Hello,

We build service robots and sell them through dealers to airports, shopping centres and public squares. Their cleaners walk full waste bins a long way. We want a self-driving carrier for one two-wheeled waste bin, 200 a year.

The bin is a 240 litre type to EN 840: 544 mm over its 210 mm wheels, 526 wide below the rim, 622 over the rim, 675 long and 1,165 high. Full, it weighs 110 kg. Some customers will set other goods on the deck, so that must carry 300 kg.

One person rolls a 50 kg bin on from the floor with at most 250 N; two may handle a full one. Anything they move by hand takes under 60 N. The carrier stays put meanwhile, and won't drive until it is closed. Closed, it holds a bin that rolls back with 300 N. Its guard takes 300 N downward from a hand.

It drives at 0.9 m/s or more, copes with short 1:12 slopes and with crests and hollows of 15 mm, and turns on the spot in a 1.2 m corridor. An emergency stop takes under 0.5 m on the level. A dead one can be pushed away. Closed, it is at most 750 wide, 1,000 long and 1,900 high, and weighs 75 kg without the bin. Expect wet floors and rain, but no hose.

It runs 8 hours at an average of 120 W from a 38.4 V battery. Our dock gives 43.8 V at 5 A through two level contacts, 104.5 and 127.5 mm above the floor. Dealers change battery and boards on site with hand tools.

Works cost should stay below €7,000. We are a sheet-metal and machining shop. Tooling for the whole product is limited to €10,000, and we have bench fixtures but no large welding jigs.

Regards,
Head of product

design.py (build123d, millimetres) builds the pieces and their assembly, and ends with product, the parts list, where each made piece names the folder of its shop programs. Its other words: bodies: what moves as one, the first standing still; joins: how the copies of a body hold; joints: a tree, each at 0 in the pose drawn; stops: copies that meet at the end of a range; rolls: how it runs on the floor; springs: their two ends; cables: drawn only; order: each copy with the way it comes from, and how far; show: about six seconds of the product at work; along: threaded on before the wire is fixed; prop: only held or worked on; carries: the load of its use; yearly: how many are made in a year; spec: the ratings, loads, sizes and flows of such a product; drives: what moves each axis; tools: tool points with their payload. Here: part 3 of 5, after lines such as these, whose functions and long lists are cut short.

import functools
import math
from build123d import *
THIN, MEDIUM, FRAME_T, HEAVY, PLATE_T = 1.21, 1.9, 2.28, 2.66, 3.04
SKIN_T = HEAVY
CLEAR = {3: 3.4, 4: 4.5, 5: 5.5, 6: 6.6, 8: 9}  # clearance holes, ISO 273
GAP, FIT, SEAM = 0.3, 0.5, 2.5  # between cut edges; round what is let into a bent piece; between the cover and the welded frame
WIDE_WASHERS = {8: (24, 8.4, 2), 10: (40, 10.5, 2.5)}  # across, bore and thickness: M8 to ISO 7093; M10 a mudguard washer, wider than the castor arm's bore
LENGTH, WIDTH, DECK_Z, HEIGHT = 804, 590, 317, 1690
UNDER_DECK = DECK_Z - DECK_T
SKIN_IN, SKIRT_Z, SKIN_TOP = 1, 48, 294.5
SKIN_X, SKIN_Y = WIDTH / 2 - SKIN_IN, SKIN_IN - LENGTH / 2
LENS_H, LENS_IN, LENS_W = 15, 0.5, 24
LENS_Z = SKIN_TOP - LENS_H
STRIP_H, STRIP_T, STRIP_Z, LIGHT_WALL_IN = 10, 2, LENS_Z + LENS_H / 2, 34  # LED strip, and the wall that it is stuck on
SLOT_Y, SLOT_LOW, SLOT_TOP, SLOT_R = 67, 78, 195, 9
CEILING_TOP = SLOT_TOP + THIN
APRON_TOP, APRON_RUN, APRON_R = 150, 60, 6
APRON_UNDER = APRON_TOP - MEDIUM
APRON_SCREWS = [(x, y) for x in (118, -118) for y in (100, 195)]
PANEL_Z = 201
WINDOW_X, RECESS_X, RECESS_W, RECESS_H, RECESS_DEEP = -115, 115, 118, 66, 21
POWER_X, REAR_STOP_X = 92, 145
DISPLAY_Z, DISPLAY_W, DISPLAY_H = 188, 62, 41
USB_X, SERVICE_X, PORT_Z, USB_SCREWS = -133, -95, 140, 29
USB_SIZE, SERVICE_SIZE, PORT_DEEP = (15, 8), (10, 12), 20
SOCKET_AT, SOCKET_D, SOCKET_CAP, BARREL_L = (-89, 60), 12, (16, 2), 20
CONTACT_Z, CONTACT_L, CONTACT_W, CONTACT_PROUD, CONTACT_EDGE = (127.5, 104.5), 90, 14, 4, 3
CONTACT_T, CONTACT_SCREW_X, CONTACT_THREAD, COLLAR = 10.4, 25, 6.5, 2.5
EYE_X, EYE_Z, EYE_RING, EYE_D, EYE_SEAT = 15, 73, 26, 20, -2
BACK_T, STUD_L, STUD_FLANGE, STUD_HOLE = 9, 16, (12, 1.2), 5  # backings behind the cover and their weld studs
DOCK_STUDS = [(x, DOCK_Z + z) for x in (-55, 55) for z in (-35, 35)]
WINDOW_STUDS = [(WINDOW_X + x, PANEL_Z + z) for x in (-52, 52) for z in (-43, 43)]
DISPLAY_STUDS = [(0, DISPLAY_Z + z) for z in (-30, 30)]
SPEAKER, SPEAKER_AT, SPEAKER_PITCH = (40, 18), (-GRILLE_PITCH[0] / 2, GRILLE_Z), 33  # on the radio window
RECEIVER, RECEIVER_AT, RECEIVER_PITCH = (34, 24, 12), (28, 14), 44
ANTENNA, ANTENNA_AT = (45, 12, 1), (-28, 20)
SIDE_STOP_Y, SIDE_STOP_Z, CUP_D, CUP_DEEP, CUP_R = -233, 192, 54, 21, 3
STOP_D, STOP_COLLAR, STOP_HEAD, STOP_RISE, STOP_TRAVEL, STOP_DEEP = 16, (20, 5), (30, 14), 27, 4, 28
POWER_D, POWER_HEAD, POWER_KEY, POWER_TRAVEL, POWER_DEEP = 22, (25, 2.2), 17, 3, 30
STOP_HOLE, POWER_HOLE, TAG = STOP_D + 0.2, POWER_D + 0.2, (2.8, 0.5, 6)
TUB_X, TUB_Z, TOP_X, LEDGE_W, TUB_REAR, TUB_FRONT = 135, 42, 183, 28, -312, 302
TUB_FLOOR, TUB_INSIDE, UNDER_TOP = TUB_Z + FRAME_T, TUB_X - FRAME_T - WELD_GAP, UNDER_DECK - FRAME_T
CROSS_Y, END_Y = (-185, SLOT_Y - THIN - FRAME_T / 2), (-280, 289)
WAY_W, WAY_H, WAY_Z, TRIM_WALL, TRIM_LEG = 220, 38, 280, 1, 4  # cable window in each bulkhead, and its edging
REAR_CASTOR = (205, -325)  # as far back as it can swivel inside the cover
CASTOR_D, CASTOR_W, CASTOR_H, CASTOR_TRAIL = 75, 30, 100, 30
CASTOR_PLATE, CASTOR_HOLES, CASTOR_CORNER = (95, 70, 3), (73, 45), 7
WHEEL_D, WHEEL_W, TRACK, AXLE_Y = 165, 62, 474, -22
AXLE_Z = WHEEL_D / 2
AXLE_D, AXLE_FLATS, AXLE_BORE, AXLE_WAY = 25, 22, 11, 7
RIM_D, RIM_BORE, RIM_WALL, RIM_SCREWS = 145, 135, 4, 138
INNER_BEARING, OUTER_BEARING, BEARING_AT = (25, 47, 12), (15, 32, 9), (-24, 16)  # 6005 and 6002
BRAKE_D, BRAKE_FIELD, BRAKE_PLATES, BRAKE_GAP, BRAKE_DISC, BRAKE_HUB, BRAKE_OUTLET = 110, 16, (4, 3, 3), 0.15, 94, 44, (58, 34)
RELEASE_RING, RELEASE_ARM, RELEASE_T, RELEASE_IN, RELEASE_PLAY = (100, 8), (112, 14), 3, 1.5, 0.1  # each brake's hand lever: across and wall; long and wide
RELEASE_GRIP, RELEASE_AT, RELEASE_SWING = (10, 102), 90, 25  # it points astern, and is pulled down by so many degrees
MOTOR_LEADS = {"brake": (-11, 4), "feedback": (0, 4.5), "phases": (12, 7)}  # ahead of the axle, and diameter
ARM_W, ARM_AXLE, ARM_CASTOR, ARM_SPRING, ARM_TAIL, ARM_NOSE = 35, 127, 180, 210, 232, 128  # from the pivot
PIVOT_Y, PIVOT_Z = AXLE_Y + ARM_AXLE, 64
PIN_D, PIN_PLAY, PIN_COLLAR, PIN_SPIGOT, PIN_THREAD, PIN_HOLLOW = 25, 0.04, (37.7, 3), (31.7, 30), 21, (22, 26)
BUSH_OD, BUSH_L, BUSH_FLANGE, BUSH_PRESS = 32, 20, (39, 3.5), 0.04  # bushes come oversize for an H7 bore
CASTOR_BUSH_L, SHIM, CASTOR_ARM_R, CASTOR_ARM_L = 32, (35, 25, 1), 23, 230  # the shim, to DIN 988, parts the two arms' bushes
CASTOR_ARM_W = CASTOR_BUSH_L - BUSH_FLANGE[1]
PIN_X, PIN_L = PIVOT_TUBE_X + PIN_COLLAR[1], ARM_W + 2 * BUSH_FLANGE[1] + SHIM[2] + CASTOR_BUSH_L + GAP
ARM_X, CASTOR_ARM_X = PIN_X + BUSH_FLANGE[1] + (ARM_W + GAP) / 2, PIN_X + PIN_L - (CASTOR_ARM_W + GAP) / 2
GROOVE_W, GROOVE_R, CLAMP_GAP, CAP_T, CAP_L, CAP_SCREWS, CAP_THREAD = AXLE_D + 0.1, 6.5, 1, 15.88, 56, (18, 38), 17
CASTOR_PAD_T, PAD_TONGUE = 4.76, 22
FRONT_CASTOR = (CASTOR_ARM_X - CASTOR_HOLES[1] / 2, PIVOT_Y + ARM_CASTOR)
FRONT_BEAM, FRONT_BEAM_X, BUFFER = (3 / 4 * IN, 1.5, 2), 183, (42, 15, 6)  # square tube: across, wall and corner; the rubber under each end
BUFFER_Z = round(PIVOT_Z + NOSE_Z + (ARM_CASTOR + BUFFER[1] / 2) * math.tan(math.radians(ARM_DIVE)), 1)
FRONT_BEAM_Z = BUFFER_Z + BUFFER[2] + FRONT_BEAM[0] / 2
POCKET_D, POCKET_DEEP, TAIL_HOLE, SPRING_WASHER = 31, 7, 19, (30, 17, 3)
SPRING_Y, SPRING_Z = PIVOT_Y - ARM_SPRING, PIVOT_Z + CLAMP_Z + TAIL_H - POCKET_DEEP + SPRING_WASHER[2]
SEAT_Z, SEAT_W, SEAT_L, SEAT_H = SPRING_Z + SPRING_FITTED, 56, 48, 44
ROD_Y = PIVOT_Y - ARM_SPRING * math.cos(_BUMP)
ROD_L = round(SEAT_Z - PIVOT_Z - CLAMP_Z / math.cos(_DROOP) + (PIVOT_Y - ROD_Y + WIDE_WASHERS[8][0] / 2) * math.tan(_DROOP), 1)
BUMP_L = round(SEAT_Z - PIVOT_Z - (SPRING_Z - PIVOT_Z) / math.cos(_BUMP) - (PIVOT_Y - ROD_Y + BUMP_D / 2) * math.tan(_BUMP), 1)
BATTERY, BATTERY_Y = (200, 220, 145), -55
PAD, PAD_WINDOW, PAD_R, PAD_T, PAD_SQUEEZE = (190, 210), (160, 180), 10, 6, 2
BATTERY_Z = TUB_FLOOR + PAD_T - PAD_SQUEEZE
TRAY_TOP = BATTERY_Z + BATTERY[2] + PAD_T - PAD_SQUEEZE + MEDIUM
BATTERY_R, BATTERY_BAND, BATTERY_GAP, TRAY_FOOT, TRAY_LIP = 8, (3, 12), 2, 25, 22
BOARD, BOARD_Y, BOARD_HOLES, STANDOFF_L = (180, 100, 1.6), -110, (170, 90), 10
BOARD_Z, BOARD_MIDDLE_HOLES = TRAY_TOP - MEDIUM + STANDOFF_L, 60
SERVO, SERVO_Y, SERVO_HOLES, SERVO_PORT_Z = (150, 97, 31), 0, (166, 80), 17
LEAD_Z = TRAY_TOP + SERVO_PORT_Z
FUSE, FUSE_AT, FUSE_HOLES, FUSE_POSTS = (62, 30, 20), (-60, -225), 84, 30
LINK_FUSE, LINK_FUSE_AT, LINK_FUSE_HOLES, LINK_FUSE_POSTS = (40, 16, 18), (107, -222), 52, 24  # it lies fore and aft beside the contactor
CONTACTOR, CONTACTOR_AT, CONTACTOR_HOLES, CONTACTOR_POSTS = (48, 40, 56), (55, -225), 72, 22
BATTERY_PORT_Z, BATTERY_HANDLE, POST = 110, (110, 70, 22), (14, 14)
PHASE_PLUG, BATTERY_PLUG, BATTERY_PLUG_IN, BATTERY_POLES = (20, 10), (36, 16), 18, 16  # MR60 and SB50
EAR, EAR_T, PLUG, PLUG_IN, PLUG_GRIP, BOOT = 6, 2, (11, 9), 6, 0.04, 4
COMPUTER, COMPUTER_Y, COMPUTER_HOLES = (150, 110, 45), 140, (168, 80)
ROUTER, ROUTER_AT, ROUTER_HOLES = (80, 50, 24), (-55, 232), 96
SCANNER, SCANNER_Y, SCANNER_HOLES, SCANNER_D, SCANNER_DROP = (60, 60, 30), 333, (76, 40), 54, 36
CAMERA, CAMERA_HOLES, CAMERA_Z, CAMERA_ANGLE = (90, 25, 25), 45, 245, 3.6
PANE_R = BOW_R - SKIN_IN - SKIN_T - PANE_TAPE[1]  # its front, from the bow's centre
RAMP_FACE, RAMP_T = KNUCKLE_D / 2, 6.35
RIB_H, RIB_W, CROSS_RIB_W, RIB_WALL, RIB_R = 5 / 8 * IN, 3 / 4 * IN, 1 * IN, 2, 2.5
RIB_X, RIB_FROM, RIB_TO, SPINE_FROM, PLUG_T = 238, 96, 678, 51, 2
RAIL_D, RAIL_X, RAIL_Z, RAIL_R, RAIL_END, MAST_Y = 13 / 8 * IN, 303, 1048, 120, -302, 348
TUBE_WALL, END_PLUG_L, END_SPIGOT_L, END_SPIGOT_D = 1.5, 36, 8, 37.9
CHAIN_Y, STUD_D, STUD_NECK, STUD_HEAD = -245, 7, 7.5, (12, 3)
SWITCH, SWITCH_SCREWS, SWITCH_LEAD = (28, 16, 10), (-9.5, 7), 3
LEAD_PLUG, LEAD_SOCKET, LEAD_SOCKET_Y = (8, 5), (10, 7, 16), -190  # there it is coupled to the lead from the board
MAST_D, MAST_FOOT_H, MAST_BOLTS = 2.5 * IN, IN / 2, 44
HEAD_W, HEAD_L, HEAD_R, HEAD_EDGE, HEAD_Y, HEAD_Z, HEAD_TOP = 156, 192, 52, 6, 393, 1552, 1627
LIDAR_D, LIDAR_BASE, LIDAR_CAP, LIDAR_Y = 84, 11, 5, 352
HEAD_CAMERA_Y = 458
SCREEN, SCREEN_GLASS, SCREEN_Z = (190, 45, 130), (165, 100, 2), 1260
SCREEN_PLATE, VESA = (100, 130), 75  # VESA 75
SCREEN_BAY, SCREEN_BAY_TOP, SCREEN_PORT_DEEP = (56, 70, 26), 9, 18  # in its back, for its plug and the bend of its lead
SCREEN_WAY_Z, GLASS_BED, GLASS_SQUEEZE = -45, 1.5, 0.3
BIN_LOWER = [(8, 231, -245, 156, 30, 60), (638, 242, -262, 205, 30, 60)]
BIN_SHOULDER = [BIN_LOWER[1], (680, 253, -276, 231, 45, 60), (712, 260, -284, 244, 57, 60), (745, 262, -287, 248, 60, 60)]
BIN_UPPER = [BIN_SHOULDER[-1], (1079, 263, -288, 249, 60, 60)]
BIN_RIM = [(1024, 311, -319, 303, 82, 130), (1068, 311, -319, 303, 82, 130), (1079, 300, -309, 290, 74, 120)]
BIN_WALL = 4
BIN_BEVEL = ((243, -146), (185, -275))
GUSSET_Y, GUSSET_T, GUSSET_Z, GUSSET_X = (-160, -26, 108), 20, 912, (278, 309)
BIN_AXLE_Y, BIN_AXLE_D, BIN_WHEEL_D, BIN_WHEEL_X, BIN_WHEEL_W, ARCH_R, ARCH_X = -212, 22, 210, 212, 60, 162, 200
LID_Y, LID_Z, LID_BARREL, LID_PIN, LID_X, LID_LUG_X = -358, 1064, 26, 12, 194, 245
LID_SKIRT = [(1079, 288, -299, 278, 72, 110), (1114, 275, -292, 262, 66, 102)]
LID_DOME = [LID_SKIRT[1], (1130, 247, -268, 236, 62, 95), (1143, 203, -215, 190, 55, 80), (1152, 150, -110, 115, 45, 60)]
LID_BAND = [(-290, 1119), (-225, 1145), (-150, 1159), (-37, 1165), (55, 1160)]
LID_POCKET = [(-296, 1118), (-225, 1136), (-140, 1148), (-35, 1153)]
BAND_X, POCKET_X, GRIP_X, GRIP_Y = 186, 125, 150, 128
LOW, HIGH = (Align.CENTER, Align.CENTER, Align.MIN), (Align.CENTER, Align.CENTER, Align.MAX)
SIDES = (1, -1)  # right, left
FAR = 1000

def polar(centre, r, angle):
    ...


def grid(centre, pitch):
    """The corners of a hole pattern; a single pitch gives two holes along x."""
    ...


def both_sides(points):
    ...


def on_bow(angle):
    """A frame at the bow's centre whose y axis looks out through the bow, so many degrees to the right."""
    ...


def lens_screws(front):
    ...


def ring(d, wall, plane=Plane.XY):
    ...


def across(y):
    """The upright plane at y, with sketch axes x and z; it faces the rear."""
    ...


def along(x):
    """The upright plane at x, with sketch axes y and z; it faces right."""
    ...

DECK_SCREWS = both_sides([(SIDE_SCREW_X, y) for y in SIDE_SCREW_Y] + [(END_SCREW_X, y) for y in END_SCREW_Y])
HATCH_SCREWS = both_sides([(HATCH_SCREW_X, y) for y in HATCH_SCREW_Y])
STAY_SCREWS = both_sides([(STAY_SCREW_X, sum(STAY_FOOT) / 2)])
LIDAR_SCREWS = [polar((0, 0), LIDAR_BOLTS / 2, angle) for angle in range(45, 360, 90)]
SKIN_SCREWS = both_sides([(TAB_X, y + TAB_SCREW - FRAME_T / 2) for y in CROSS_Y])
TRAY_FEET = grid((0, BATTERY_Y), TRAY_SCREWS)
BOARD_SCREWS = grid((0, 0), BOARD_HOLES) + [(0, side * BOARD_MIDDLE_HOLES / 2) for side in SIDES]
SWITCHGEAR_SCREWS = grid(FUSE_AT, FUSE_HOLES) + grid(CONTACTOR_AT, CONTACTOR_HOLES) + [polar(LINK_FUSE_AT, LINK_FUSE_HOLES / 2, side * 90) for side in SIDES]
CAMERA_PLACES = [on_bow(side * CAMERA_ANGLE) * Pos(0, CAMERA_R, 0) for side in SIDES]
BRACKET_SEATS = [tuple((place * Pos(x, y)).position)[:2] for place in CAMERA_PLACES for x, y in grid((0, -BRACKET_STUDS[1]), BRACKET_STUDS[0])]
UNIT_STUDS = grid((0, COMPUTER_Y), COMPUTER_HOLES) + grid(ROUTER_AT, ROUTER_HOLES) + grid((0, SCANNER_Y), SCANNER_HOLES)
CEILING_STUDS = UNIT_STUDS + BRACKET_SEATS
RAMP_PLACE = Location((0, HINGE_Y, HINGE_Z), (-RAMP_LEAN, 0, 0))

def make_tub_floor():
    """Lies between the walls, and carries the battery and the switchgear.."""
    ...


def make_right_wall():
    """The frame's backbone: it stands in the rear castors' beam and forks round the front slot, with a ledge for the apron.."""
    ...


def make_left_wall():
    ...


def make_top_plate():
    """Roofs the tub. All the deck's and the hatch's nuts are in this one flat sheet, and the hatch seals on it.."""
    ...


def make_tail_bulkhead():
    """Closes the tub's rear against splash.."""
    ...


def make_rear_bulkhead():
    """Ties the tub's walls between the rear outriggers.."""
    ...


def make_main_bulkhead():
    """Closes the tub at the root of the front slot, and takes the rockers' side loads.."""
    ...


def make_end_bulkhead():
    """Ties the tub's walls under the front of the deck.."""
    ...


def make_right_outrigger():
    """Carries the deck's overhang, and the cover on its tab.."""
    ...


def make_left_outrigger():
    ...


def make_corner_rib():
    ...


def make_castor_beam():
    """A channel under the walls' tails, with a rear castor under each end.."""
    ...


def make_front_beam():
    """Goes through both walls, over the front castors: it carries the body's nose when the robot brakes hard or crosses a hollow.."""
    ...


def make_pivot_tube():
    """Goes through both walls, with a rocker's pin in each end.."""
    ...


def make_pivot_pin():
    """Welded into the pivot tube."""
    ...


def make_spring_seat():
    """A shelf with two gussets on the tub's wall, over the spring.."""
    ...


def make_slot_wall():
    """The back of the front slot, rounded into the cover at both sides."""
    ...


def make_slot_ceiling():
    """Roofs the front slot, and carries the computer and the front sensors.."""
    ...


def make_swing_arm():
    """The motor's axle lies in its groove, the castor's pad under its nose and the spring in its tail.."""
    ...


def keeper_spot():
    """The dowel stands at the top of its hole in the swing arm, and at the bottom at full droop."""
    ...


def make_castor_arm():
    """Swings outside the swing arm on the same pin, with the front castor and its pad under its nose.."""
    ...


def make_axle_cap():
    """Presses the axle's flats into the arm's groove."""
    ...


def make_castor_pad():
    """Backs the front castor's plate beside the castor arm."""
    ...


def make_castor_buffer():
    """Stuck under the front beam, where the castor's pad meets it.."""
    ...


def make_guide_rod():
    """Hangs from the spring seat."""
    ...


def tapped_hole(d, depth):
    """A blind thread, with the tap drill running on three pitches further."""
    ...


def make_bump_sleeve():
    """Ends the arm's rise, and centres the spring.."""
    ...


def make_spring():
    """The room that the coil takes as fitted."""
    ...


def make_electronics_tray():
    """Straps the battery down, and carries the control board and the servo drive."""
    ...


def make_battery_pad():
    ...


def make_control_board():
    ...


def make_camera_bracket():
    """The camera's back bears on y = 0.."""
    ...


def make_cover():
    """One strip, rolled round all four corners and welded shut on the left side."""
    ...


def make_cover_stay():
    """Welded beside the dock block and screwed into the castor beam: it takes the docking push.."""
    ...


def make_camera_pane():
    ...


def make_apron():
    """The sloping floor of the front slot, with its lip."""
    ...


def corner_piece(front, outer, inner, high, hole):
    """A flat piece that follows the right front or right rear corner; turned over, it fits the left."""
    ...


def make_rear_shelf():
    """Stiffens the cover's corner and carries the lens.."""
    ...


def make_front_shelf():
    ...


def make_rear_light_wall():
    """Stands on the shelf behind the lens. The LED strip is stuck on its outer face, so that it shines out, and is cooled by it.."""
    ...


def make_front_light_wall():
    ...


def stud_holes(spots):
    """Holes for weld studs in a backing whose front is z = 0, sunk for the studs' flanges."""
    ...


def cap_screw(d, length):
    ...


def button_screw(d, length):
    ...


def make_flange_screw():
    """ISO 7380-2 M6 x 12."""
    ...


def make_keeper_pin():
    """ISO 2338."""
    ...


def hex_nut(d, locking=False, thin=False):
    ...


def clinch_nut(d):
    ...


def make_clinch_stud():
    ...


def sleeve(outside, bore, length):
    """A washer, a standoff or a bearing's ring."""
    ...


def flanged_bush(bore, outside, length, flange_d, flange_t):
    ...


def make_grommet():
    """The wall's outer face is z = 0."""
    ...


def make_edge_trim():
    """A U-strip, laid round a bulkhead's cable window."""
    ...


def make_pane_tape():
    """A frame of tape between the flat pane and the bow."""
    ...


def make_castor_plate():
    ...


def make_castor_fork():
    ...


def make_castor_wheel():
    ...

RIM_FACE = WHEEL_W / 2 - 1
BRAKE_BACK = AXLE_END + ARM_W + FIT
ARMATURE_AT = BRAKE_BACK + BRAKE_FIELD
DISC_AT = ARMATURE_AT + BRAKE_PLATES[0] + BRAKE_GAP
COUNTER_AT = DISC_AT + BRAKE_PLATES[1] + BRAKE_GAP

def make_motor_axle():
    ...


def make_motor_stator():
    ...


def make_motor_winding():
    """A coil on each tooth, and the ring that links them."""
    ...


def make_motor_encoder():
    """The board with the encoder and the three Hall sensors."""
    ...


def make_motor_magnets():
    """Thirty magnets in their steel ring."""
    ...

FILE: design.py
def make_motor_rim():
    with BuildPart() as rim:
        with Locations((0, 0, RIM_FACE)):
            Cylinder(RIM_D / 2, 2 * RIM_FACE - RIM_WALL, align=HIGH)
        with Locations((0, 0, RIM_FACE - RIM_WALL)):
            Cylinder(RIM_BORE / 2, WHEEL_W, align=HIGH, mode=Mode.SUBTRACT)
        extrude(ring(OUTER_BEARING[1] + 10, 5, Plane.XY.offset(BEARING_AT[1])), OUTER_BEARING[2] + 1)
        with Locations((0, 0, RIM_FACE - RIM_WALL)):
            Cylinder(OUTER_BEARING[1] / 2 - 2, 2, mode=Mode.SUBTRACT)
    return rim.part


def make_motor_cover():
    with BuildPart() as cover:
        with Locations((0, 0, -RIM_FACE)):
            Cylinder(RIM_D / 2, RIM_WALL, align=LOW)
            with PolarLocations(RIM_SCREWS / 2, 6):
                Cylinder(3.5, 2.5, align=HIGH)
        with Locations((0, 0, BEARING_AT[0] + INNER_BEARING[2])):
            Cylinder(INNER_BEARING[1] / 2 + 5, BEARING_AT[0] + INNER_BEARING[2] + RIM_FACE, align=HIGH)
            Cylinder(INNER_BEARING[1] / 2, INNER_BEARING[2], align=HIGH, mode=Mode.SUBTRACT)
        with Locations((0, 0, DISC_AT)):  # the splined neck that carries the brake's disc
            Cylinder(BRAKE_HUB / 2, -RIM_FACE - DISC_AT, align=LOW)
        Hole(AXLE_D / 2 + 5)
    return cover.part


def brake_posts():
    return PolarLocations((BRAKE_D + BRAKE_DISC) / 4, 3)


def make_brake_body():
    """Keyed on the axle: the coil with its springs, the counter plate on three posts, and the outlet of all three leads."""
    (outside, wall), half = RELEASE_RING, RELEASE_ARM[1] / 2
    on, off = ([polar(polar((0, 0), r, angle), half, angle + way * 90) for r in ((outside - wall) / 2, BRAKE_D)] for way, angle in ((-1, RELEASE_AT), (1, RELEASE_AT + RELEASE_SWING)))
    with BuildPart() as body:
        with Locations((0, 0, BRAKE_BACK)):
            Cylinder(BRAKE_D / 2, BRAKE_FIELD, align=LOW)
            Box(*BRAKE_OUTLET, BRAKE_FIELD, align=(Align.MIN, Align.CENTER, Align.MIN))
            with brake_posts():
                Cylinder(3, COUNTER_AT - BRAKE_BACK, align=LOW)
        Hole(AXLE_D / 2)
        extrude(ring(BRAKE_D, (BRAKE_D - BRAKE_HUB) / 2 - 6, Plane.XY.offset(COUNTER_AT)), BRAKE_PLATES[2])
        with BuildSketch(Plane.XY.offset(BRAKE_BACK + RELEASE_IN - RELEASE_PLAY)):  # the release lever's track, with a window to each side
            Polygon(*on, *reversed(off), align=None)
            mirror(about=Plane.XZ)
            add(ring(outside + 2 * RELEASE_PLAY, wall + 2 * RELEASE_PLAY))
        extrude(amount=RELEASE_T + 2 * RELEASE_PLAY, mode=Mode.SUBTRACT)
    return body.part

def make_release_lever():
    """Its grip lies behind the tyre, just inside the skirt. Pulled down, its ring draws the armature back by cams and latches, and the robot can be pushed."""
    (outside, wall), (long, wide) = RELEASE_RING, RELEASE_ARM
    with BuildPart() as lever:
        with BuildSketch():
            Circle(outside / 2)
            SlotCenterPoint((long / 2, 0), (long, 0), wide)
            Circle(outside / 2 - wall, mode=Mode.SUBTRACT)
        extrude(amount=RELEASE_T)
        with Locations((long, 0)):
            Cylinder(RELEASE_GRIP[0] / 2, RELEASE_GRIP[1], align=LOW)
        fillet(lever.edges().group_by(Axis.Z)[-1], 3)
    return lever.part


def make_brake_armature():
    with BuildPart() as armature:
        extrude(ring(BRAKE_D, (BRAKE_D - BRAKE_HUB) / 2, Plane.XY.offset(ARMATURE_AT)), BRAKE_PLATES[0])
        with brake_posts():
            Hole(3.1)
    return armature.part


def bearing_ring(bearing, outer):
    bore, outside, wide = bearing
    split_at = bore + (outside - bore) / 3
    return sleeve(outside, split_at + 0.06, wide) if outer else sleeve(split_at, bore, wide)


def make_tyre():
    with BuildPart() as tyre:
        Cylinder(WHEEL_D / 2, WHEEL_W)
        fillet(tyre.edges().filter_by(GeomType.CIRCLE), 9)
        Hole(RIM_D / 2)
    return tyre.part


# ---------------------------------------------------------------- Electrical units, bought

COMPUTER_PORTS = [Pos(x, y, COMPUTER[2]) for y, row in ((-42, (-45, -30, 15, 30)), (42, (-45, -28, 0, 20, 45))) for x in row]
ROUTER_PORTS = [*[Pos(x, 0, ROUTER[2]) for x in (-27, -9, 9, 27)], Pos(0, 16, ROUTER[2])]
SERVO_SIDES = {lead: [Location((side * SERVO[0] / 2, AXLE_Y + y - SERVO_Y, SERVO_PORT_Z), (0, side * 90, 0)) for side in SIDES] for lead, (y, _) in MOTOR_LEADS.items()}
SERVO_PORTS = [*SERVO_SIDES["feedback"], *SERVO_SIDES["brake"], *[Pos(x, -32, SERVO[2]) for x in (-15, 44)]]  # the last two: CAN and enable
SERVO_POSTS = [Pos(x, 35, SERVO[2]) for x in (55, -48)]
BATTERY_PORTS = [Location((x, -BATTERY[1] / 2, BATTERY_PORT_Z), (90, 0, 0)) for x in (-67, -30)]  # power and data
DISPLAY_PORT = Location((0, 0, -BACK_T - 4), (180, 0, 0))
PORTS_PORT = Location((28, 0, -PORT_DEEP), (180, 0, 0))
RECEIVER_PORT = Pos(0, 0, RECEIVER[2])
SCREEN_PORT = Location((0, SCREEN_BAY_TOP, SCREEN_PORT_DEEP), (90, 0, 0))


def plug_section(size, play=0):
    """One corner is cut off as the key."""
    with BuildSketch() as section:
        Rectangle(size[0] + play, size[1] + play)
        chamfer(section.vertices().sort_by_distance(size)[0], 2)
    return section.sketch


@functools.cache
def make_plug(size=PLUG):
    with BuildPart() as plug:
        extrude(plug_section(size), PLUG_IN, both=True)
        with Locations((0, 0, PLUG_IN)):
            Cylinder(size[1] / 2 - FIT, BOOT, align=LOW)
    return plug.part


def make_battery_plug():
    with BuildPart() as plug:
        extrude(plug_section(BATTERY_PLUG), BATTERY_PLUG_IN, both=True)
    return plug.part


def sockets(places, size=PLUG, deep=PLUG_IN):
    for place in places:
        extrude(place * plug_section(size, -PLUG_GRIP), -deep, mode=Mode.SUBTRACT)


def terminal_posts(places):
    """A stud with its cable lug and nut at each place, under an insulating cap."""
    with Locations(*places):
        Cylinder(POST[0] / 2, POST[1] / 2, align=LOW)
        Cylinder(POST[0] / 2 - 2, POST[1], align=LOW)


def eared_case(size, holes, hole=CLEAR[4]):
    """A housing that stands on z = 0, with a mounting ear at each end."""
    spots = grid((0, 0), holes)
    with BuildPart() as case:
        with BuildSketch():
            RectangleRounded(*size[:2], 3)
        extrude(amount=size[2])
        with BuildSketch():
            RectangleRounded(2 * (spots[-1][0] + EAR), 2 * (spots[-1][1] + EAR), 3)
            with Locations(*spots):
                Circle(hole / 2, mode=Mode.SUBTRACT)
        extrude(amount=EAR_T)
    return case.part


def cooling_fins(size, count):
    with Locations((0, 0, size[2])), GridLocations(0, 6, 1, count):
        Box(size[0] - 20, 3.5, 8, align=HIGH, mode=Mode.SUBTRACT)


def make_battery():
    """Its contacts lie sunk in the socket, and its handle in the lid."""
    long, wide, deep = BATTERY_HANDLE
    with BuildPart() as battery:
        Box(*BATTERY, align=LOW)
        fillet(battery.edges().filter_by(Axis.Z), BATTERY_R)
        with Locations((0, 0, BATTERY[2])):
            Box(long, wide, deep, align=HIGH, mode=Mode.SUBTRACT)
            Box(long, wide / 4, deep / 4, align=HIGH)
        sockets(BATTERY_PORTS[:1], BATTERY_PLUG, BATTERY_PLUG_IN)
        sockets(BATTERY_PORTS[1:])
    return battery.part


def make_battery_band():
    """Foam inside the tray's legs and lips, which is squeezed round the battery's top."""
    t, high = BATTERY_BAND
    with BuildPart() as foam:
        with BuildSketch(Plane.XY.offset(BATTERY[2])):
            RectangleRounded(BATTERY[0] + 2 * t, BATTERY[1] + 2 * t, BATTERY_R + t)
            RectangleRounded(*BATTERY[:2], BATTERY_R, mode=Mode.SUBTRACT)
        extrude(amount=-high)
    return foam.part


def fuse_holder(size, holes, posts):
    with BuildPart() as holder:
        add(eared_case(size, holes))
        terminal_posts([(x, 0, size[2]) for x, _ in grid((0, 0), posts)])
        with Locations((0, 0, size[2])):
            Box(posts / 2, 12, 6, align=LOW)
    return holder.part


def make_fuse_holder():
    return fuse_holder(FUSE, FUSE_HOLES, FUSE_POSTS)


def make_link_fuse():
    return fuse_holder(LINK_FUSE, LINK_FUSE_HOLES, LINK_FUSE_POSTS)


def make_contactor():
    with BuildPart() as contactor:
        add(eared_case(CONTACTOR, CONTACTOR_HOLES))
        terminal_posts([(x, 0, CONTACTOR[2]) for x, _ in grid((0, 0), CONTACTOR_POSTS)])
        with Locations((0, 0, CONTACTOR[2])):
            Box(2, CONTACTOR[1] - 10, POST[1], align=LOW)
    return contactor.part


def make_wheel_controller():
    with BuildPart() as drive:
        add(eared_case(SERVO, SERVO_HOLES))
        cooling_fins(SERVO, 7)
        sockets(SERVO_PORTS)
        sockets(SERVO_SIDES["phases"], PHASE_PLUG)
        terminal_posts(SERVO_POSTS)
    return drive.part


def make_computer():
    with BuildPart() as computer:
        add(eared_case(COMPUTER, COMPUTER_HOLES))
        cooling_fins(COMPUTER, 11)
        sockets(COMPUTER_PORTS)
    return computer.part


def make_router():
    with BuildPart() as router:
        add(eared_case(ROUTER, ROUTER_HOLES))
        sockets(ROUTER_PORTS)
    return router.part


def make_ramp_switch():
    """It senses at its -x end."""
    with BuildPart() as switch:
        Box(*SWITCH, align=LOW)
        with Locations(*[(x, 0) for x in SWITCH_SCREWS]):
            Hole(CLEAR[3] / 2)
    return switch.part


def make_switch_socket():
    """Its mouth is z = 0."""
    with BuildPart() as socket:
        Box(*LEAD_SOCKET, align=HIGH)
        sockets([Location()], LEAD_PLUG)
    return socket.part


def make_slot_lidar():
    """It hangs head down: its window looks out through the front slot."""
    with BuildPart() as lidar:
        add(eared_case(SCANNER, SCANNER_HOLES))
        Cylinder(SCANNER_D / 2, SCANNER_DROP, align=HIGH)
        chamfer(lidar.edges().group_by(Axis.Z)[0], 3)
    return lidar.part


def make_depth_camera():
    """Its back is y = 0."""
    with BuildPart() as camera:
        with BuildSketch(Plane.XZ):
            SlotOverall(CAMERA[0], CAMERA[2])
        extrude(amount=-CAMERA[1])
        with BuildSketch(across(CAMERA[1])):
            with GridLocations(19, 0, 4, 1):
                Circle(5)
        extrude(amount=1, mode=Mode.SUBTRACT)
        with Locations(Plane.XZ), GridLocations(CAMERA_HOLES, 0, 2, 1):
            tapped_hole(3, 5)
    return camera.part


def make_lidar_base():
    with BuildPart() as base:
        Cylinder(LIDAR_D / 2, LIDAR_BASE, align=LOW)
        with Locations(Plane.XY.reverse()), Locations(*LIDAR_SCREWS):
            tapped_hole(4, 7)
    return base.part


def make_lidar_window():
    with BuildPart() as window:
        Cylinder(LIDAR_D / 2, HEIGHT - HEAD_TOP - LIDAR_BASE - LIDAR_CAP, align=LOW)
    return window.part


def make_lidar_cap():
    with BuildPart() as cap:
        Cylinder(LIDAR_D / 2, LIDAR_CAP, align=HIGH)
        fillet(cap.edges().group_by(Axis.Z)[-1], 1.5)
    return cap.part


def round_the_glass(bed):
    return SCREEN_GLASS[0] + 2 * bed, SCREEN_GLASS[1] + 2 * bed, SCREEN_GLASS[2] + bed


def make_screen_case():
    """Its back is z = 0."""
    with BuildPart() as case:
        with BuildSketch():
            RectangleRounded(SCREEN[0], SCREEN[2], 8)
        extrude(amount=SCREEN[1])
        with Locations((0, 0, SCREEN[1])):
            Box(*round_the_glass(GLASS_BED - GLASS_SQUEEZE), align=HIGH, mode=Mode.SUBTRACT)
        with Locations(Plane.XY.reverse()), GridLocations(VESA, VESA, 2, 2):
            tapped_hole(4, 8)
        with BuildSketch():  # the bay, with the socket in its roof
            with Locations((0, SCREEN_BAY_TOP)):
                RectangleRounded(*SCREEN_BAY[:2], 4, align=(Align.CENTER, Align.MAX))
        extrude(amount=SCREEN_BAY[2], mode=Mode.SUBTRACT)
        sockets([SCREEN_PORT])
    return case.part


def make_screen_glass():
    with BuildPart() as glass:
        Box(*SCREEN_GLASS, align=HIGH)
    return glass.part


def make_screen_gasket():
    with BuildPart() as gasket:
        Box(*round_the_glass(GLASS_BED), align=HIGH)
        Box(*SCREEN_GLASS, align=HIGH, mode=Mode.SUBTRACT)
        Box(SCREEN_GLASS[0] - 12, SCREEN_GLASS[1] - 12, FAR, mode=Mode.SUBTRACT)
    return gasket.part


def light_strip(front):
    return corner_piece(front, LIGHT_WALL_IN - STRIP_T, LIGHT_WALL_IN, STRIP_H, 0)


# ---------------------------------------------------------------- Panel fittings, bought: z points out of the panel


def make_stop_body():
    with BuildPart() as body:
        Cylinder(STOP_COLLAR[0] / 2, STOP_COLLAR[1], align=LOW)
        fillet(body.edges().group_by(Axis.Z)[-1], 1.2)
        Cylinder(STOP_D / 2, 9.5, align=HIGH)
        with Locations((0, 0, STOP_COLLAR[1])):
            Cylinder(0.41 * STOP_D + 0.15, STOP_TRAVEL + 1, align=HIGH, mode=Mode.SUBTRACT)
    return body.part


def make_stop_head():
    with BuildPart() as head:
        with Locations((0, 0, STOP_RISE)):
            Cylinder(STOP_HEAD[0] / 2, STOP_HEAD[1], align=HIGH)
        fillet(head.edges().group_by(Axis.Z)[-1], 5)
        fillet(head.edges().group_by(Axis.Z)[0], 1.5)
        with Locations((0, 0, STOP_COLLAR[1] - 1)):
            Cylinder(0.41 * STOP_D, STOP_HEAD[1], align=LOW)
    return head.part


def make_stop_contacts():
    with BuildPart() as contacts:
        with BuildSketch(Plane.XY.offset(-9.5)):
            RectangleRounded(STOP_COLLAR[0], STOP_COLLAR[0], 2)
        extrude(amount=9.5 - STOP_DEEP)
        with Locations((0, 0, -STOP_DEEP)), GridLocations(8.8, 13.3, 2, 2):
            Box(*TAG, align=HIGH)
    return contacts.part


def make_power_body():
    with BuildPart() as body:
        Cylinder(POWER_HEAD[0] / 2, POWER_HEAD[1], align=LOW)
        chamfer(body.edges().group_by(Axis.Z)[-1], 0.8)
        Cylinder(POWER_D / 2, 16, align=HIGH)
        Cylinder(POWER_D / 2 - 1, POWER_DEEP, align=HIGH)
        with Locations((0, 0, -POWER_DEEP)), PolarLocations(5.5, 4):
            Box(*TAG, align=HIGH)
        with Locations((0, 0, POWER_HEAD[1])):
            Cylinder(POWER_KEY / 2 + 0.1, POWER_TRAVEL + 2.5, align=HIGH, mode=Mode.SUBTRACT)
    return body.part


def make_power_key():
    with BuildPart() as key:
        with Locations((0, 0, POWER_HEAD[1] + 0.3)):
            Cylinder(POWER_KEY / 2, 2.8, align=HIGH)
    return key.part


def barrel_fitting(head_d, head_h):
    """A head on an M12 x 1 barrel."""
    with BuildPart() as fitting:
        Cylinder(head_d / 2, head_h, align=LOW)
        fillet(fitting.edges().group_by(Axis.Z)[-1], 1)
        Cylinder(SOCKET_D / 2, BARREL_L, align=HIGH)
    return fitting.part


def make_display():
    """z = 0 bears on the cover's inside."""
    with BuildPart() as display:
        Box(DISPLAY_W, DISPLAY_H, SKIN_T + 0.5, align=LOW)
        Box(DISPLAY_W + 8, DISPLAY_H + 6, BACK_T + 4, align=HIGH)
        Box(4 * EAR, DISPLAY_STUDS[1][1] - DISPLAY_STUDS[0][1] + 3 * EAR, BACK_T, align=HIGH)
        stud_holes([(x, z - DISPLAY_Z) for x, z in DISPLAY_STUDS])
        sockets([DISPLAY_PORT])
    return display.part


def make_service_ports():
    """A USB-A and a USB-B socket in one body; z = 0 bears on the cover's inside."""
    apart = SERVICE_X - USB_X
    with BuildPart() as ports:
        with Locations((apart / 2 - EAR, 0)):
            Box(apart + USB_SCREWS, 15, PORT_DEEP, align=HIGH)
        for x, (wide, high) in ((0, USB_SIZE), (apart, SERVICE_SIZE)):
            with Locations((x, 0, SKIN_T)):
                Box(wide - 2 * GAP, high - 2 * GAP, SKIN_T, align=HIGH)
                Box(wide - 2.5, high - 3, 9, align=HIGH, mode=Mode.SUBTRACT)
        with GridLocations(USB_SCREWS, 0, 2, 1):
            tapped_hole(3, 6)
        sockets([PORTS_PORT])
    return ports.part


def make_speaker():
    """Its flange's front is z = 0, and its magnet stands up."""
    wide, deep = SPEAKER
    with BuildPart() as speaker:
        with BuildSketch():
            RectangleRounded(wide, wide, 3.5)
            with GridLocations(SPEAKER_PITCH, SPEAKER_PITCH, 2, 2):
                Circle(1.6, mode=Mode.SUBTRACT)
        extrude(amount=EAR_T)
        Cone(wide / 2 - 1, wide / 2 - 5, deep / 2, align=LOW)
        Cylinder(wide / 2 - 5, deep, align=LOW)
        Cone(wide / 2 - 3, 6, deep / 3, align=LOW, mode=Mode.SUBTRACT)
    return speaker.part


def make_call_receiver():
    with BuildPart() as receiver:
        add(eared_case(RECEIVER, RECEIVER_PITCH, 3.2))
        sockets([RECEIVER_PORT])
    return receiver.part


def make_antenna():
    with BuildPart() as antenna:
        Box(*ANTENNA, align=LOW)
        Cylinder(2, 4, align=LOW)  # where the lead is soldered on
    return antenna.part

# ---------------------------------------------------------------- The bin, bought


def bin_section(row, inset=0):
    z, x, rear, front, rear_r, front_r = row
    with BuildSketch(Plane.XY.offset(z)) as section:
        Polygon((inset - x, rear + inset), (x - inset, rear + inset), (x - inset, front - inset), (inset - x, front - inset), align=None)
        fillet(section.vertices().group_by(Axis.Y)[0], rear_r - inset)
        fillet(section.vertices().group_by(Axis.Y)[-1], front_r - inset)
    return section.sketch


def bin_form(inset):
    """The bin's outside, or with inset the room in it."""
    (x0, y0), (x1, y1) = BIN_BEVEL
    with BuildPart() as form:
        loft([bin_section((BIN_LOWER[0][0] + inset, *BIN_LOWER[0][1:]), inset), bin_section(BIN_LOWER[1], inset)], ruled=True)
        fillet(form.edges().group_by(Axis.Z)[0], 22 - inset)
        loft([bin_section(row, inset) for row in BIN_SHOULDER])
        loft([bin_section(row, inset) for row in BIN_UPPER], ruled=True)
        with BuildSketch(Plane.XY.offset(BIN_LOWER[1][0] + inset)):  # bevelled rear corners
            Polygon((x0 - inset, y0), (x1 - inset, y1), (WIDTH, y1), (WIDTH, y0), align=None)
            mirror(about=Plane.YZ)
        extrude(amount=FAR, dir=(0, 0, -1), mode=Mode.SUBTRACT)
        for side in SIDES:  # wheel arches
            with BuildSketch(along(side * (ARCH_X - inset))):
                with Locations((BIN_AXLE_Y - ARCH_R / 4, BIN_WHEEL_D / 2 - ARCH_R / 2)):
                    RectangleRounded(2.5 * ARCH_R + 2 * inset, 3 * ARCH_R + 2 * inset, 0.8 * ARCH_R + inset)
            extrude(amount=side * ARCH_X, mode=Mode.SUBTRACT)
        with BuildSketch(across(BIN_AXLE_Y + 2 * BIN_AXLE_D + inset)):  # foot room between the axle's cheeks
            RectangleRounded(2 * (ARCH_X if inset else ARCH_X - 70) + 10, 2 * (BIN_WHEEL_D / 2 + (BIN_AXLE_D if inset else -BIN_AXLE_D)), 30)
        extrude(amount=ARCH_X, mode=Mode.SUBTRACT)
    return form.part


def make_bin():
    rim_z, top = BIN_RIM[0][0], BIN_RIM[-1][0]
    with BuildPart() as body:
        add(bin_form(0))
        loft([bin_section(row) for row in BIN_RIM], ruled=True)
        with Locations((0, BIN_LOWER[0][3] - 45, 0)):  # front foot
            Box(ARCH_X, 30, 12, align=LOW)
        for y in GUSSET_Y:
            with BuildSketch(across(y)):
                Polygon((ARCH_X, GUSSET_Z), (GUSSET_X[0], GUSSET_Z), (GUSSET_X[1], rim_z), (ARCH_X, rim_z), align=None)
                mirror(about=Plane.YZ)
            extrude(amount=GUSSET_T, dir=(0, 1, 0))
        for side in SIDES:  # hinge lugs
            with BuildSketch(along(side * (LID_X + 1))):
                with Locations((LID_Y, LID_Z)):
                    Circle(LID_BARREL / 2)
                Polygon((LID_Y, LID_Z - LID_BARREL / 2), (BIN_RIM[0][2] + 8, rim_z), (BIN_RIM[0][2] + 25, rim_z), (BIN_RIM[0][2] + 25, top - 2), (LID_Y, LID_Z + LID_BARREL / 2), align=None)
            extrude(amount=side * (LID_LUG_X - LID_X - 1))
        add(bin_form(BIN_WALL), mode=Mode.SUBTRACT)
        with Locations(Location((0, LID_Y, LID_Z), (0, 90, 0))):
            Cylinder(LID_PIN / 2 + 0.2, 2 * LID_LUG_X - 20, mode=Mode.SUBTRACT)
        with Locations(Location((0, BIN_AXLE_Y, BIN_WHEEL_D / 2), (0, 90, 0))):
            Hole(BIN_AXLE_D / 2)
    return body.part


def make_bin_lid():
    foot, crown = LID_SKIRT[0][0], LID_BAND[-2][1]
    with BuildPart() as lid:
        loft([bin_section(row) for row in LID_SKIRT], ruled=True)
        loft([bin_section(row) for row in LID_DOME])
        with BuildSketch(Plane.YZ):  # the raised band, which runs down to the hinge
            with BuildLine():
                nose = polar((LID_Y, LID_Z), LID_BARREL / 2, 122)
                Line(nose, LID_BAND[0])
                Spline(*LID_BAND)
                Polyline(LID_BAND[-1], (LID_BAND[-1][0] + 10, crown - 15), (LID_BAND[-1][0] + 10, foot + 2), (BIN_RIM[0][2], foot + 2), (LID_Y + 6, LID_Z - 6), nose)
            make_face()
            with Locations((LID_Y, LID_Z)):
                Circle(LID_BARREL / 2 + 0.5)
        strap = extrude(amount=LID_X, both=True, mode=Mode.PRIVATE)
        with BuildSketch(Plane.XZ):
            Polygon((-LID_X - 14, LID_Z - LID_BARREL), (LID_X + 14, LID_Z - LID_BARREL), (LID_X + 14, crown - 60), (BAND_X - 4, crown + 2), (4 - BAND_X, crown + 2), (-LID_X - 14, crown - 60), align=None)
        add(strap & extrude(amount=FAR, both=True, mode=Mode.PRIVATE))
        with BuildSketch(Plane.YZ):  # the field between its two legs
            with BuildLine():
                Spline(*LID_POCKET)
                Polyline(LID_POCKET[-1], (LID_POCKET[-1][0] + 14, crown + 4), (LID_POCKET[0][0], crown + 4), LID_POCKET[0])
            make_face()
        extrude(amount=POCKET_X, both=True, mode=Mode.SUBTRACT)
        with BuildSketch(Plane.YZ):  # the scoop at the front
            Polygon((GRIP_Y - 6, crown), (GRIP_Y, crown - 24), (LID_SKIRT[1][3] + 15, LID_SKIRT[1][0] - 2), (LID_SKIRT[1][3] + 15, crown), align=None)
        extrude(amount=GRIP_X, both=True, mode=Mode.SUBTRACT)
        loft([bin_section(LID_SKIRT[0], 30), bin_section((LID_SKIRT[1][0] - 8, *LID_SKIRT[1][1:]), 24), bin_section((LID_DOME[2][0] - 12, *LID_DOME[3][1:]))], ruled=True, mode=Mode.SUBTRACT)
        with Locations(Location((0, LID_Y, LID_Z), (0, 90, 0))):
            Cylinder(LID_PIN / 2, 2 * LID_LUG_X - 24)
    return lid.part


def make_bin_axle():
    with BuildPart() as axle:
        Cylinder(BIN_AXLE_D / 2, 2 * (BIN_WHEEL_X + BIN_WHEEL_W - 15), rotation=(0, 90, 0))
    return axle.part


def make_bin_wheel():
    with BuildPart() as wheel:
        Cylinder(BIN_WHEEL_D / 2, BIN_WHEEL_W, align=LOW)
        fillet(wheel.edges().filter_by(GeomType.CIRCLE), 26)
        Cylinder(BIN_AXLE_D, BIN_WHEEL_X - ARCH_X - 0.5, align=HIGH)
        Cylinder(BIN_AXLE_D / 2 + 0.15, 2 * (BIN_WHEEL_W - 14.5), mode=Mode.SUBTRACT)
    return wheel.part


# ---------------------------------------------------------------- Places

FLIP, HALF_TURNS = Rot(180, 0, 0), (Location(), Rot(0, 0, 180))
HANDS = ("right", "left")
INSIDE = SKIN_Y + SKIN_T


def rear(x, z, y=INSIDE):
    """On the rear panel, with z pointing out of it."""
    return Location((x, y, z), (90, 0, 0))


def flank(side, x, y, z):
    """On the right or the left, with z pointing outward."""
    return Location((side * x, y, z), (0, side * 90, 0))


def pair(z, high):
    """A flat piece on the right, and turned over on the left."""
    return [Pos(0, 0, z), Location((0, 0, z + high), (0, 180, 0))]


def at(spots, z, turn=Location()):
    return [Pos(x, y, z) * turn for x, y in spots]


CASTORS = at(both_sides([REAR_CASTOR, FRONT_CASTOR]), CASTOR_H)
CASTOR_PLATES = [castor * Rot(0, 0, 90 * (i % 2)) for i, castor in enumerate(CASTORS)]
CASTOR_FORKS = [castor * Rot(0, 0, 180 * (1 - i % 2)) for i, castor in enumerate(CASTORS)]
NOSE_BOLTS, PAD_BOLTS = (both_sides([(x, y) for x, y in grid(FRONT_CASTOR, CASTOR_HOLES[::-1]) if (x > FRONT_CASTOR[0]) == outer]) for outer in (True, False))
BEAM_BOLTS = both_sides(grid(REAR_CASTOR, CASTOR_HOLES))
MOTORS = [Plane((side * TRACK / 2, AXLE_Y, AXLE_Z), (0, 0, 1), (side, 0, 0)).location for side in SIDES]
RELEASES = [motor * Location((0, 0, BRAKE_BACK + RELEASE_IN), (0, 0, side * RELEASE_AT)) for motor, side in zip(MOTORS, SIDES)]
CAP_Z = AXLE_Z - AXLE_FLATS / 2 - CAP_T
RODS, SPRINGS = both_sides([(ARM_X, ROD_Y)]), both_sides([(ARM_X, SPRING_Y)])
PIN_ENDS = [flank(side, PIN_X + PIN_L, PIVOT_Y, PIVOT_Z) for side in SIDES]
PANES = [on_bow(side * CAMERA_ANGLE) * rear(0, CAMERA_Z, PANE_R) for side in SIDES]
LENS_SCREWS = both_sides(lens_screws(False)) + both_sides(lens_screws(True))
RECESS_Y = SKIN_Y + RECESS_DEEP
STOPS = [rear(REAR_STOP_X, PANEL_Z, RECESS_Y), *[flank(side, SKIN_X - CUP_DEEP, SIDE_STOP_Y, SIDE_STOP_Z) for side in SIDES]]
POWER = rear(POWER_X, PANEL_Z, RECESS_Y)
EYES = [rear(side * EYE_X, EYE_Z, INSIDE - EYE_SEAT) for side in SIDES]
BACKING = rear(WINDOW_X, PANEL_Z, INSIDE + BACK_T)
RECEIVER_PLACE = BACKING * Pos(*RECEIVER_AT) * FLIP
SPEAKER_PLACE = BACKING * Pos(*SPEAKER_AT) * FLIP
ANTENNA_PLACE = BACKING * Pos(*ANTENNA_AT) * FLIP
STRIPS = [rear(0, z, SKIN_Y - CONTACT_PROUD + CONTACT_T) for z in CONTACT_Z]
TERMINALS = [strip * FLIP * turn for strip, turn in zip(STRIPS, HALF_TURNS)]
WELD_STUDS = DOCK_STUDS + WINDOW_STUDS + DISPLAY_STUDS
BATTERY_PLACE, SERVO_PLACE = Pos(0, BATTERY_Y, BATTERY_Z), Pos(0, SERVO_Y, TRAY_TOP)
COMPUTER_PLACE, ROUTER_PLACE = Pos(0, COMPUTER_Y, CEILING_TOP), Pos(*ROUTER_AT, CEILING_TOP)
CAMERAS = [*[place * Pos(0, 0, CAMERA_Z) for place in CAMERA_PLACES], Location((0, HEAD_CAMERA_Y, HEAD_Z), (-90, 0, 0))]
COMPUTER_PLUGS = [COMPUTER_PLACE * port for port in COMPUTER_PORTS]
ROUTER_PLUGS = [ROUTER_PLACE * port for port in ROUTER_PORTS]
SERVO_PLUGS = [SERVO_PLACE * port for port in SERVO_PORTS]
BATTERY_PLUGS = [BATTERY_PLACE * port for port in BATTERY_PORTS]
PANEL_PLUGS = [rear(0, DISPLAY_Z) * DISPLAY_PORT, rear(USB_X, PORT_Z) * PORTS_PORT, RECEIVER_PLACE * RECEIVER_PORT]
RAMP_BACK = RAMP_PLACE * Location((0, RAMP_FACE, 0), (90, 0, 0))
RIB_PLANE, RIB_MIDDLE = RAMP_BACK * Pos(0, 0, RIB_H / 2), (RIB_FROM + RIB_TO) / 2
SCREEN_BACK = Location((0, MAST_Y + MAST_D / 2 + PLATE_T, SCREEN_Z), (-90, 0, 180))
SCREEN_PLUG = SCREEN_BACK * SCREEN_PORT
COUPLING_DROP = math.sqrt((RAIL_D / 2 - TUBE_WALL)**2 - (LEAD_SOCKET[0] / 2)**2) - LEAD_SOCKET[1] / 2  # it lies in the rail
COUPLING, UNDER_STUD = rear(RAIL_X, RAIL_Z - COUPLING_DROP, LEAD_SOCKET_Y), (STUD_D + LEAD_SOCKET[1]) / 2 + FIT
CORD_GRIPS = [Pos(0, MAST_Y, UNDER_DECK) * FLIP, Pos(0, MAST_Y, HEAD_Z + PLATE_T), SCREEN_BACK * Pos(0, SCREEN_WAY_Z)]
BIN_PLACE = Pos(0, 0, DECK_Z)

if __name__ == "__main__":
    corner_rib, spring_seat, swing_arm, castor_arm = make_corner_rib(), make_spring_seat(), make_swing_arm(), make_castor_arm()
    castor_plate, castor_fork, castor_wheel, stator, magnets = make_castor_plate(), make_castor_fork(), make_castor_wheel(), make_motor_stator(), make_motor_magnets()
    assembly = Compound(children=[
        Pos(0, 0, TUB_Z) * make_tub_floor(),  # Tub floor-1
        Location() * make_right_wall(),  # Right wall-1
        Location() * make_left_wall(),  # Left wall-1
        Pos(0, END_Y[0]) * make_tail_bulkhead(),  # Tail bulkhead-1
        Pos(0, CROSS_Y[0]) * make_rear_bulkhead(),  # Rear bulkhead-1
        Pos(0, CROSS_Y[1]) * make_main_bulkhead(),  # Main bulkhead-1
        Pos(0, END_Y[1]) * make_end_bulkhead(),  # End bulkhead-1
        Pos(0, 0, UNDER_TOP) * make_top_plate(),  # Top plate-1
        *[Pos(0, y) * make_right_outrigger() for y in CROSS_Y],  # Right outrigger
        *[Pos(0, y) * make_left_outrigger() for y in CROSS_Y],  # Left outrigger
        *[Pos(0, y) * turn * corner_rib for turn in HALF_TURNS for y in END_Y],  # Corner rib
        Pos(0, REAR_CASTOR[1], CASTOR_H) * make_castor_beam(),  # Castor beam-1
        Pos(0, FRONT_CASTOR[1], FRONT_BEAM_Z) * make_front_beam(),  # Front beam-1
        *[Pos(side * (FRONT_BEAM_X - BUFFER[0] / 2), FRONT_CASTOR[1], BUFFER_Z + BUFFER[2] / 2) * make_castor_buffer() for side in SIDES],  # Castor buffer
        Pos(0, PIVOT_Y, PIVOT_Z) * make_pivot_tube(),  # Pivot tube-1
        *[flank(side, PIN_X, PIVOT_Y, PIVOT_Z) * make_pivot_pin() for side in SIDES],  # Pivot pin
        *[place * turn * spring_seat for place, turn in zip(at(RODS, SEAT_Z), HALF_TURNS)],  # Spring seat
        Location() * make_slot_wall(),  # Slot wall-1
        Location() * make_slot_ceiling(),  # Slot ceiling-1

        *[place * clinch_nut(6) for place in at(DECK_SCREWS, UNDER_TOP, FLIP)],  # Deck nut
        *[place * clinch_nut(6) for place in at(HATCH_SCREWS, UNDER_TOP, FLIP)],  # Hatch nut
        *[place * clinch_nut(6) for place in at(APRON_SCREWS, APRON_UNDER - FRAME_T, FLIP)],  # Apron nut
        *[place * clinch_nut(4) for place in at(SWITCHGEAR_SCREWS, TUB_Z, FLIP)],  # Switchgear nut
        *[place * clinch_nut(6) for place in at(SKIN_SCREWS, SKIN_TOP - SKIN_T - FRAME_T, FLIP)],  # Cover nut
        *[place * make_clinch_stud() for place in at(CEILING_STUDS, SLOT_TOP)],  # Ceiling stud
        *[place * make_grommet() for place in [flank(side, TUB_X, y, z) for side in SIDES for y, z in ((AXLE_Y, LEAD_Z), (SIDE_STOP_Y, SIDE_STOP_Z))]],  # Grommet
        *[Pos(0, y, WAY_Z) * make_edge_trim() for y in CROSS_Y + END_Y],  # Edge trim
        *[place * castor_plate for place in CASTOR_PLATES],  # Castor plate
        *[place * castor_fork for place in CASTOR_FORKS],  # Castor fork
        *[place * castor_wheel for place in CASTOR_FORKS],  # Castor wheel
        *[place * make_castor_pad() for place in CASTOR_PLATES[1::2]],  # Castor pad
        *[place * cap_screw(8, 20) for place in at(BEAM_BOLTS + PAD_BOLTS, CASTOR_H - CASTOR_PLATE[2], FLIP)],  # Castor screw
        *[place * cap_screw(8, 25) for place in at(NOSE_BOLTS, CASTOR_H - CASTOR_PLATE[2], FLIP)],  # Nose screw
        *[place * hex_nut(8, locking=True) for place in at(BEAM_BOLTS, CASTOR_H + HEAVY) + at(PAD_BOLTS, CASTOR_H + CASTOR_PAD_T)],  # Castor nut
        *[Pos(side * ARM_X, PIVOT_Y, PIVOT_Z) * swing_arm for side in SIDES],  # Swing arm
        *[Pos(side * ARM_X) * flank(face, ARM_W / 2, PIVOT_Y, PIVOT_Z) * flanged_bush(PIN_D, BUSH_OD, BUSH_L, *BUSH_FLANGE) for side in SIDES for face in SIDES],  # Arm bush
        *[flank(side, ARM_X + ARM_W / 2 + BUSH_FLANGE[1], PIVOT_Y, PIVOT_Z) * sleeve(*SHIM) for side in SIDES],  # Arm shim
        *[Pos(side * CASTOR_ARM_X, PIVOT_Y, PIVOT_Z) * castor_arm for side in SIDES],  # Castor arm
        *[flank(side, CASTOR_ARM_X - CASTOR_ARM_W / 2, PIVOT_Y, PIVOT_Z) * FLIP * flanged_bush(PIN_D, BUSH_OD, CASTOR_BUSH_L, *BUSH_FLANGE) for side in SIDES],  # Castor bush
        *[Pos(0, PIVOT_Y, PIVOT_Z) * flank(side, CASTOR_ARM_X + CASTOR_ARM_W / 2, *keeper_spot()) * FLIP * make_keeper_pin() for side in SIDES],  # Keeper pin
        *[Pos(side * ARM_X, AXLE_Y, CAP_Z) * make_axle_cap() for side in SIDES],  # Axle cap
        *[place * cap_screw(6, 30) for side in SIDES for place in at(grid((side * ARM_X, AXLE_Y), CAP_SCREWS), CAP_Z, FLIP)],  # Axle screw
        *[place * sleeve(*WIDE_WASHERS[10]) for place in PIN_ENDS],  # Pivot washer
        *[place * Pos(0, 0, WIDE_WASHERS[10][2]) * cap_screw(10, 20) for place in PIN_ENDS],  # Pivot screw
        *[place * make_guide_rod() for place in at(RODS, SEAT_Z - ROD_L)],  # Guide rod
        *[place * make_bump_sleeve() for place in at(RODS, SEAT_Z - BUMP_L)],  # Bump sleeve
        *[place * make_spring() for place in at(SPRINGS, SPRING_Z)],  # Spring
        *[place * sleeve(*SPRING_WASHER) for place in at(SPRINGS, SPRING_Z - SPRING_WASHER[2])],  # Spring washer
        *[place * sleeve(*WIDE_WASHERS[8]) for place in at(RODS, SEAT_Z - ROD_L, FLIP)],  # Droop washer
        *[place * cap_screw(8, 16) for place in at(RODS, SEAT_Z + HEAVY) + at(RODS, SEAT_Z - ROD_L - WIDE_WASHERS[8][2], FLIP)],  # Rod screw
        *[motor * make_motor_axle() for motor in MOTORS],  # Motor axle
        *[motor * stator for motor in MOTORS],  # Motor stator
        *[motor * make_motor_winding() for motor in MOTORS],  # Motor winding
        *[motor * FLIP * Pos(0, 0, RIM_WALL) * make_motor_encoder() for motor in MOTORS],  # Motor encoder
        *[motor * Pos(0, 0, BEARING_AT[0]) * bearing_ring(INNER_BEARING, False) for motor in MOTORS],  # Cover bearing inner ring
        *[motor * Pos(0, 0, BEARING_AT[1]) * bearing_ring(OUTER_BEARING, False) for motor in MOTORS],  # Rim bearing inner ring
        *[motor * Pos(0, 0, BEARING_AT[0]) * bearing_ring(INNER_BEARING, True) for motor in MOTORS],  # Cover bearing outer ring
        *[motor * Pos(0, 0, BEARING_AT[1]) * bearing_ring(OUTER_BEARING, True) for motor in MOTORS],  # Rim bearing outer ring
        *[motor * Pos(0, 0, BEARING_AT[0] - 6) * sleeve(AXLE_D + 10, AXLE_D - 1.4, 5) for motor in MOTORS],  # Motor seal
        *[motor * magnets for motor in MOTORS],  # Motor magnets
        *[motor * make_motor_rim() for motor in MOTORS],  # Motor rim
        *[motor * make_motor_cover() for motor in MOTORS],  # Motor cover
        *[motor * make_tyre() for motor in MOTORS],  # Tyre
        *[motor * make_brake_body() for motor in MOTORS],  # Brake body
        *[motor * make_brake_armature() for motor in MOTORS],  # Brake armature
        *[motor * Pos(0, 0, DISC_AT) * sleeve(BRAKE_DISC, BRAKE_HUB, BRAKE_PLATES[1]) for motor in MOTORS],  # Brake disc
        *[place * make_release_lever() for place in RELEASES],  # Release lever
        *[Pos(0, BATTERY_Y, z) * make_battery_pad() for z in (TUB_FLOOR, TRAY_TOP - MEDIUM - PAD_T)],  # Battery pad
        BATTERY_PLACE * make_battery(),  # Battery-1
        BATTERY_PLUGS[0] * make_battery_plug(),  # Battery plug-1
        BATTERY_PLUGS[1] * make_plug(),  # Gauge plug-1
        BATTERY_PLACE * make_battery_band(),  # Battery band-1
        Pos(0, BATTERY_Y, TRAY_TOP) * make_electronics_tray(),  # Electronics tray-1
        *[place * clinch_nut(5) for place in at(TRAY_FEET, TUB_Z, FLIP)],  # Tray nut
        *[place * button_screw(5, 8) for place in at(TRAY_FEET, TUB_FLOOR + MEDIUM)],  # Tray screw
        *[Pos(0, BOARD_Y) * place * sleeve(4.2, 3, STANDOFF_L) for place in at(BOARD_SCREWS, TRAY_TOP - MEDIUM)],  # Standoff
        *[place * make_clinch_stud() for place in at(grid((0, SERVO_Y), SERVO_HOLES), TRAY_TOP - MEDIUM)],  # Tray stud
        Pos(0, BOARD_Y, BOARD_Z) * make_control_board(),  # Control board-1
        *[Pos(0, BOARD_Y) * place * button_screw(3, 8) for place in at(BOARD_SCREWS, BOARD_Z + BOARD[2])],  # Board screw
        SERVO_PLACE * make_wheel_controller(),  # Wheel controller-1
        *[place * hex_nut(4, locking=True) for place in at(grid((0, SERVO_Y), SERVO_HOLES), TRAY_TOP + EAR_T)],  # Drive nut
        *[place * make_plug() for place in SERVO_PLUGS],  # Drive plug
        *[SERVO_PLACE * port * make_plug(PHASE_PLUG) for port in SERVO_SIDES["phases"]],  # Phase plug
        Pos(*FUSE_AT, TUB_FLOOR) * make_fuse_holder(),  # Fuse holder-1
        Pos(*CONTACTOR_AT, TUB_FLOOR) * make_contactor(),  # Contactor-1
        Location((*LINK_FUSE_AT, TUB_FLOOR), (0, 0, 90)) * make_link_fuse(),  # Link fuse-1
        *[place * cap_screw(4, 8) for place in at(SWITCHGEAR_SCREWS, TUB_FLOOR + EAR_T)],  # Switchgear screw
        COMPUTER_PLACE * make_computer(),  # Computer-1
        ROUTER_PLACE * make_router(),  # Router-1
        Pos(0, SCANNER_Y, CEILING_TOP) * make_slot_lidar(),  # Slot lidar-1
        *[place * make_plug() for place in COMPUTER_PLUGS + ROUTER_PLUGS],  # Data plug
        *[place * Pos(0, 0, CEILING_TOP) * make_camera_bracket() for place in CAMERA_PLACES],  # Camera bracket
        *[place * make_depth_camera() for place in CAMERAS],  # Depth camera
        *[place * rear(x, 0, -t) * button_screw(3, 6) for place, t in zip(CAMERAS, (MEDIUM, MEDIUM, PLATE_T)) for x, _ in grid((0, 0), CAMERA_HOLES)],  # Camera screw
        *[place * hex_nut(4, locking=True) for place in at(UNIT_STUDS, CEILING_TOP + EAR_T) + at(BRACKET_SEATS, CEILING_TOP + MEDIUM)],  # Ceiling nut
        Location() * make_apron(),  # Apron-1
        *[place * make_flange_screw() for place in at(APRON_SCREWS, APRON_TOP)],  # Apron screw
        Location() * make_cover(),  # Cover-1
        *[place * make_flange_screw() for place in at(SKIN_SCREWS, SKIN_TOP) + at(STAY_SCREWS, CASTOR_H, FLIP)],  # Cover screw
        Location() * make_cover_stay(),  # Cover stay-1
        *[place * clinch_nut(6) for place in at(STAY_SCREWS, CASTOR_H + 2 * HEAVY)],  # Stay nut
        *[place * make_camera_pane() for place in PANES],  # Camera pane
        *[place * FLIP * make_pane_tape() for place in PANES],  # Pane tape
        *[place * make_rear_shelf() for place in pair(LENS_Z - MEDIUM, MEDIUM)],  # Rear shelf
        *[place * make_front_shelf() for place in pair(LENS_Z - MEDIUM, MEDIUM)],  # Front shelf
        *[place * make_rear_light_wall() for place in pair(LENS_Z, LENS_H)],  # Rear light wall
        *[place * make_front_light_wall() for place in pair(LENS_Z, LENS_H)],  # Front light wall
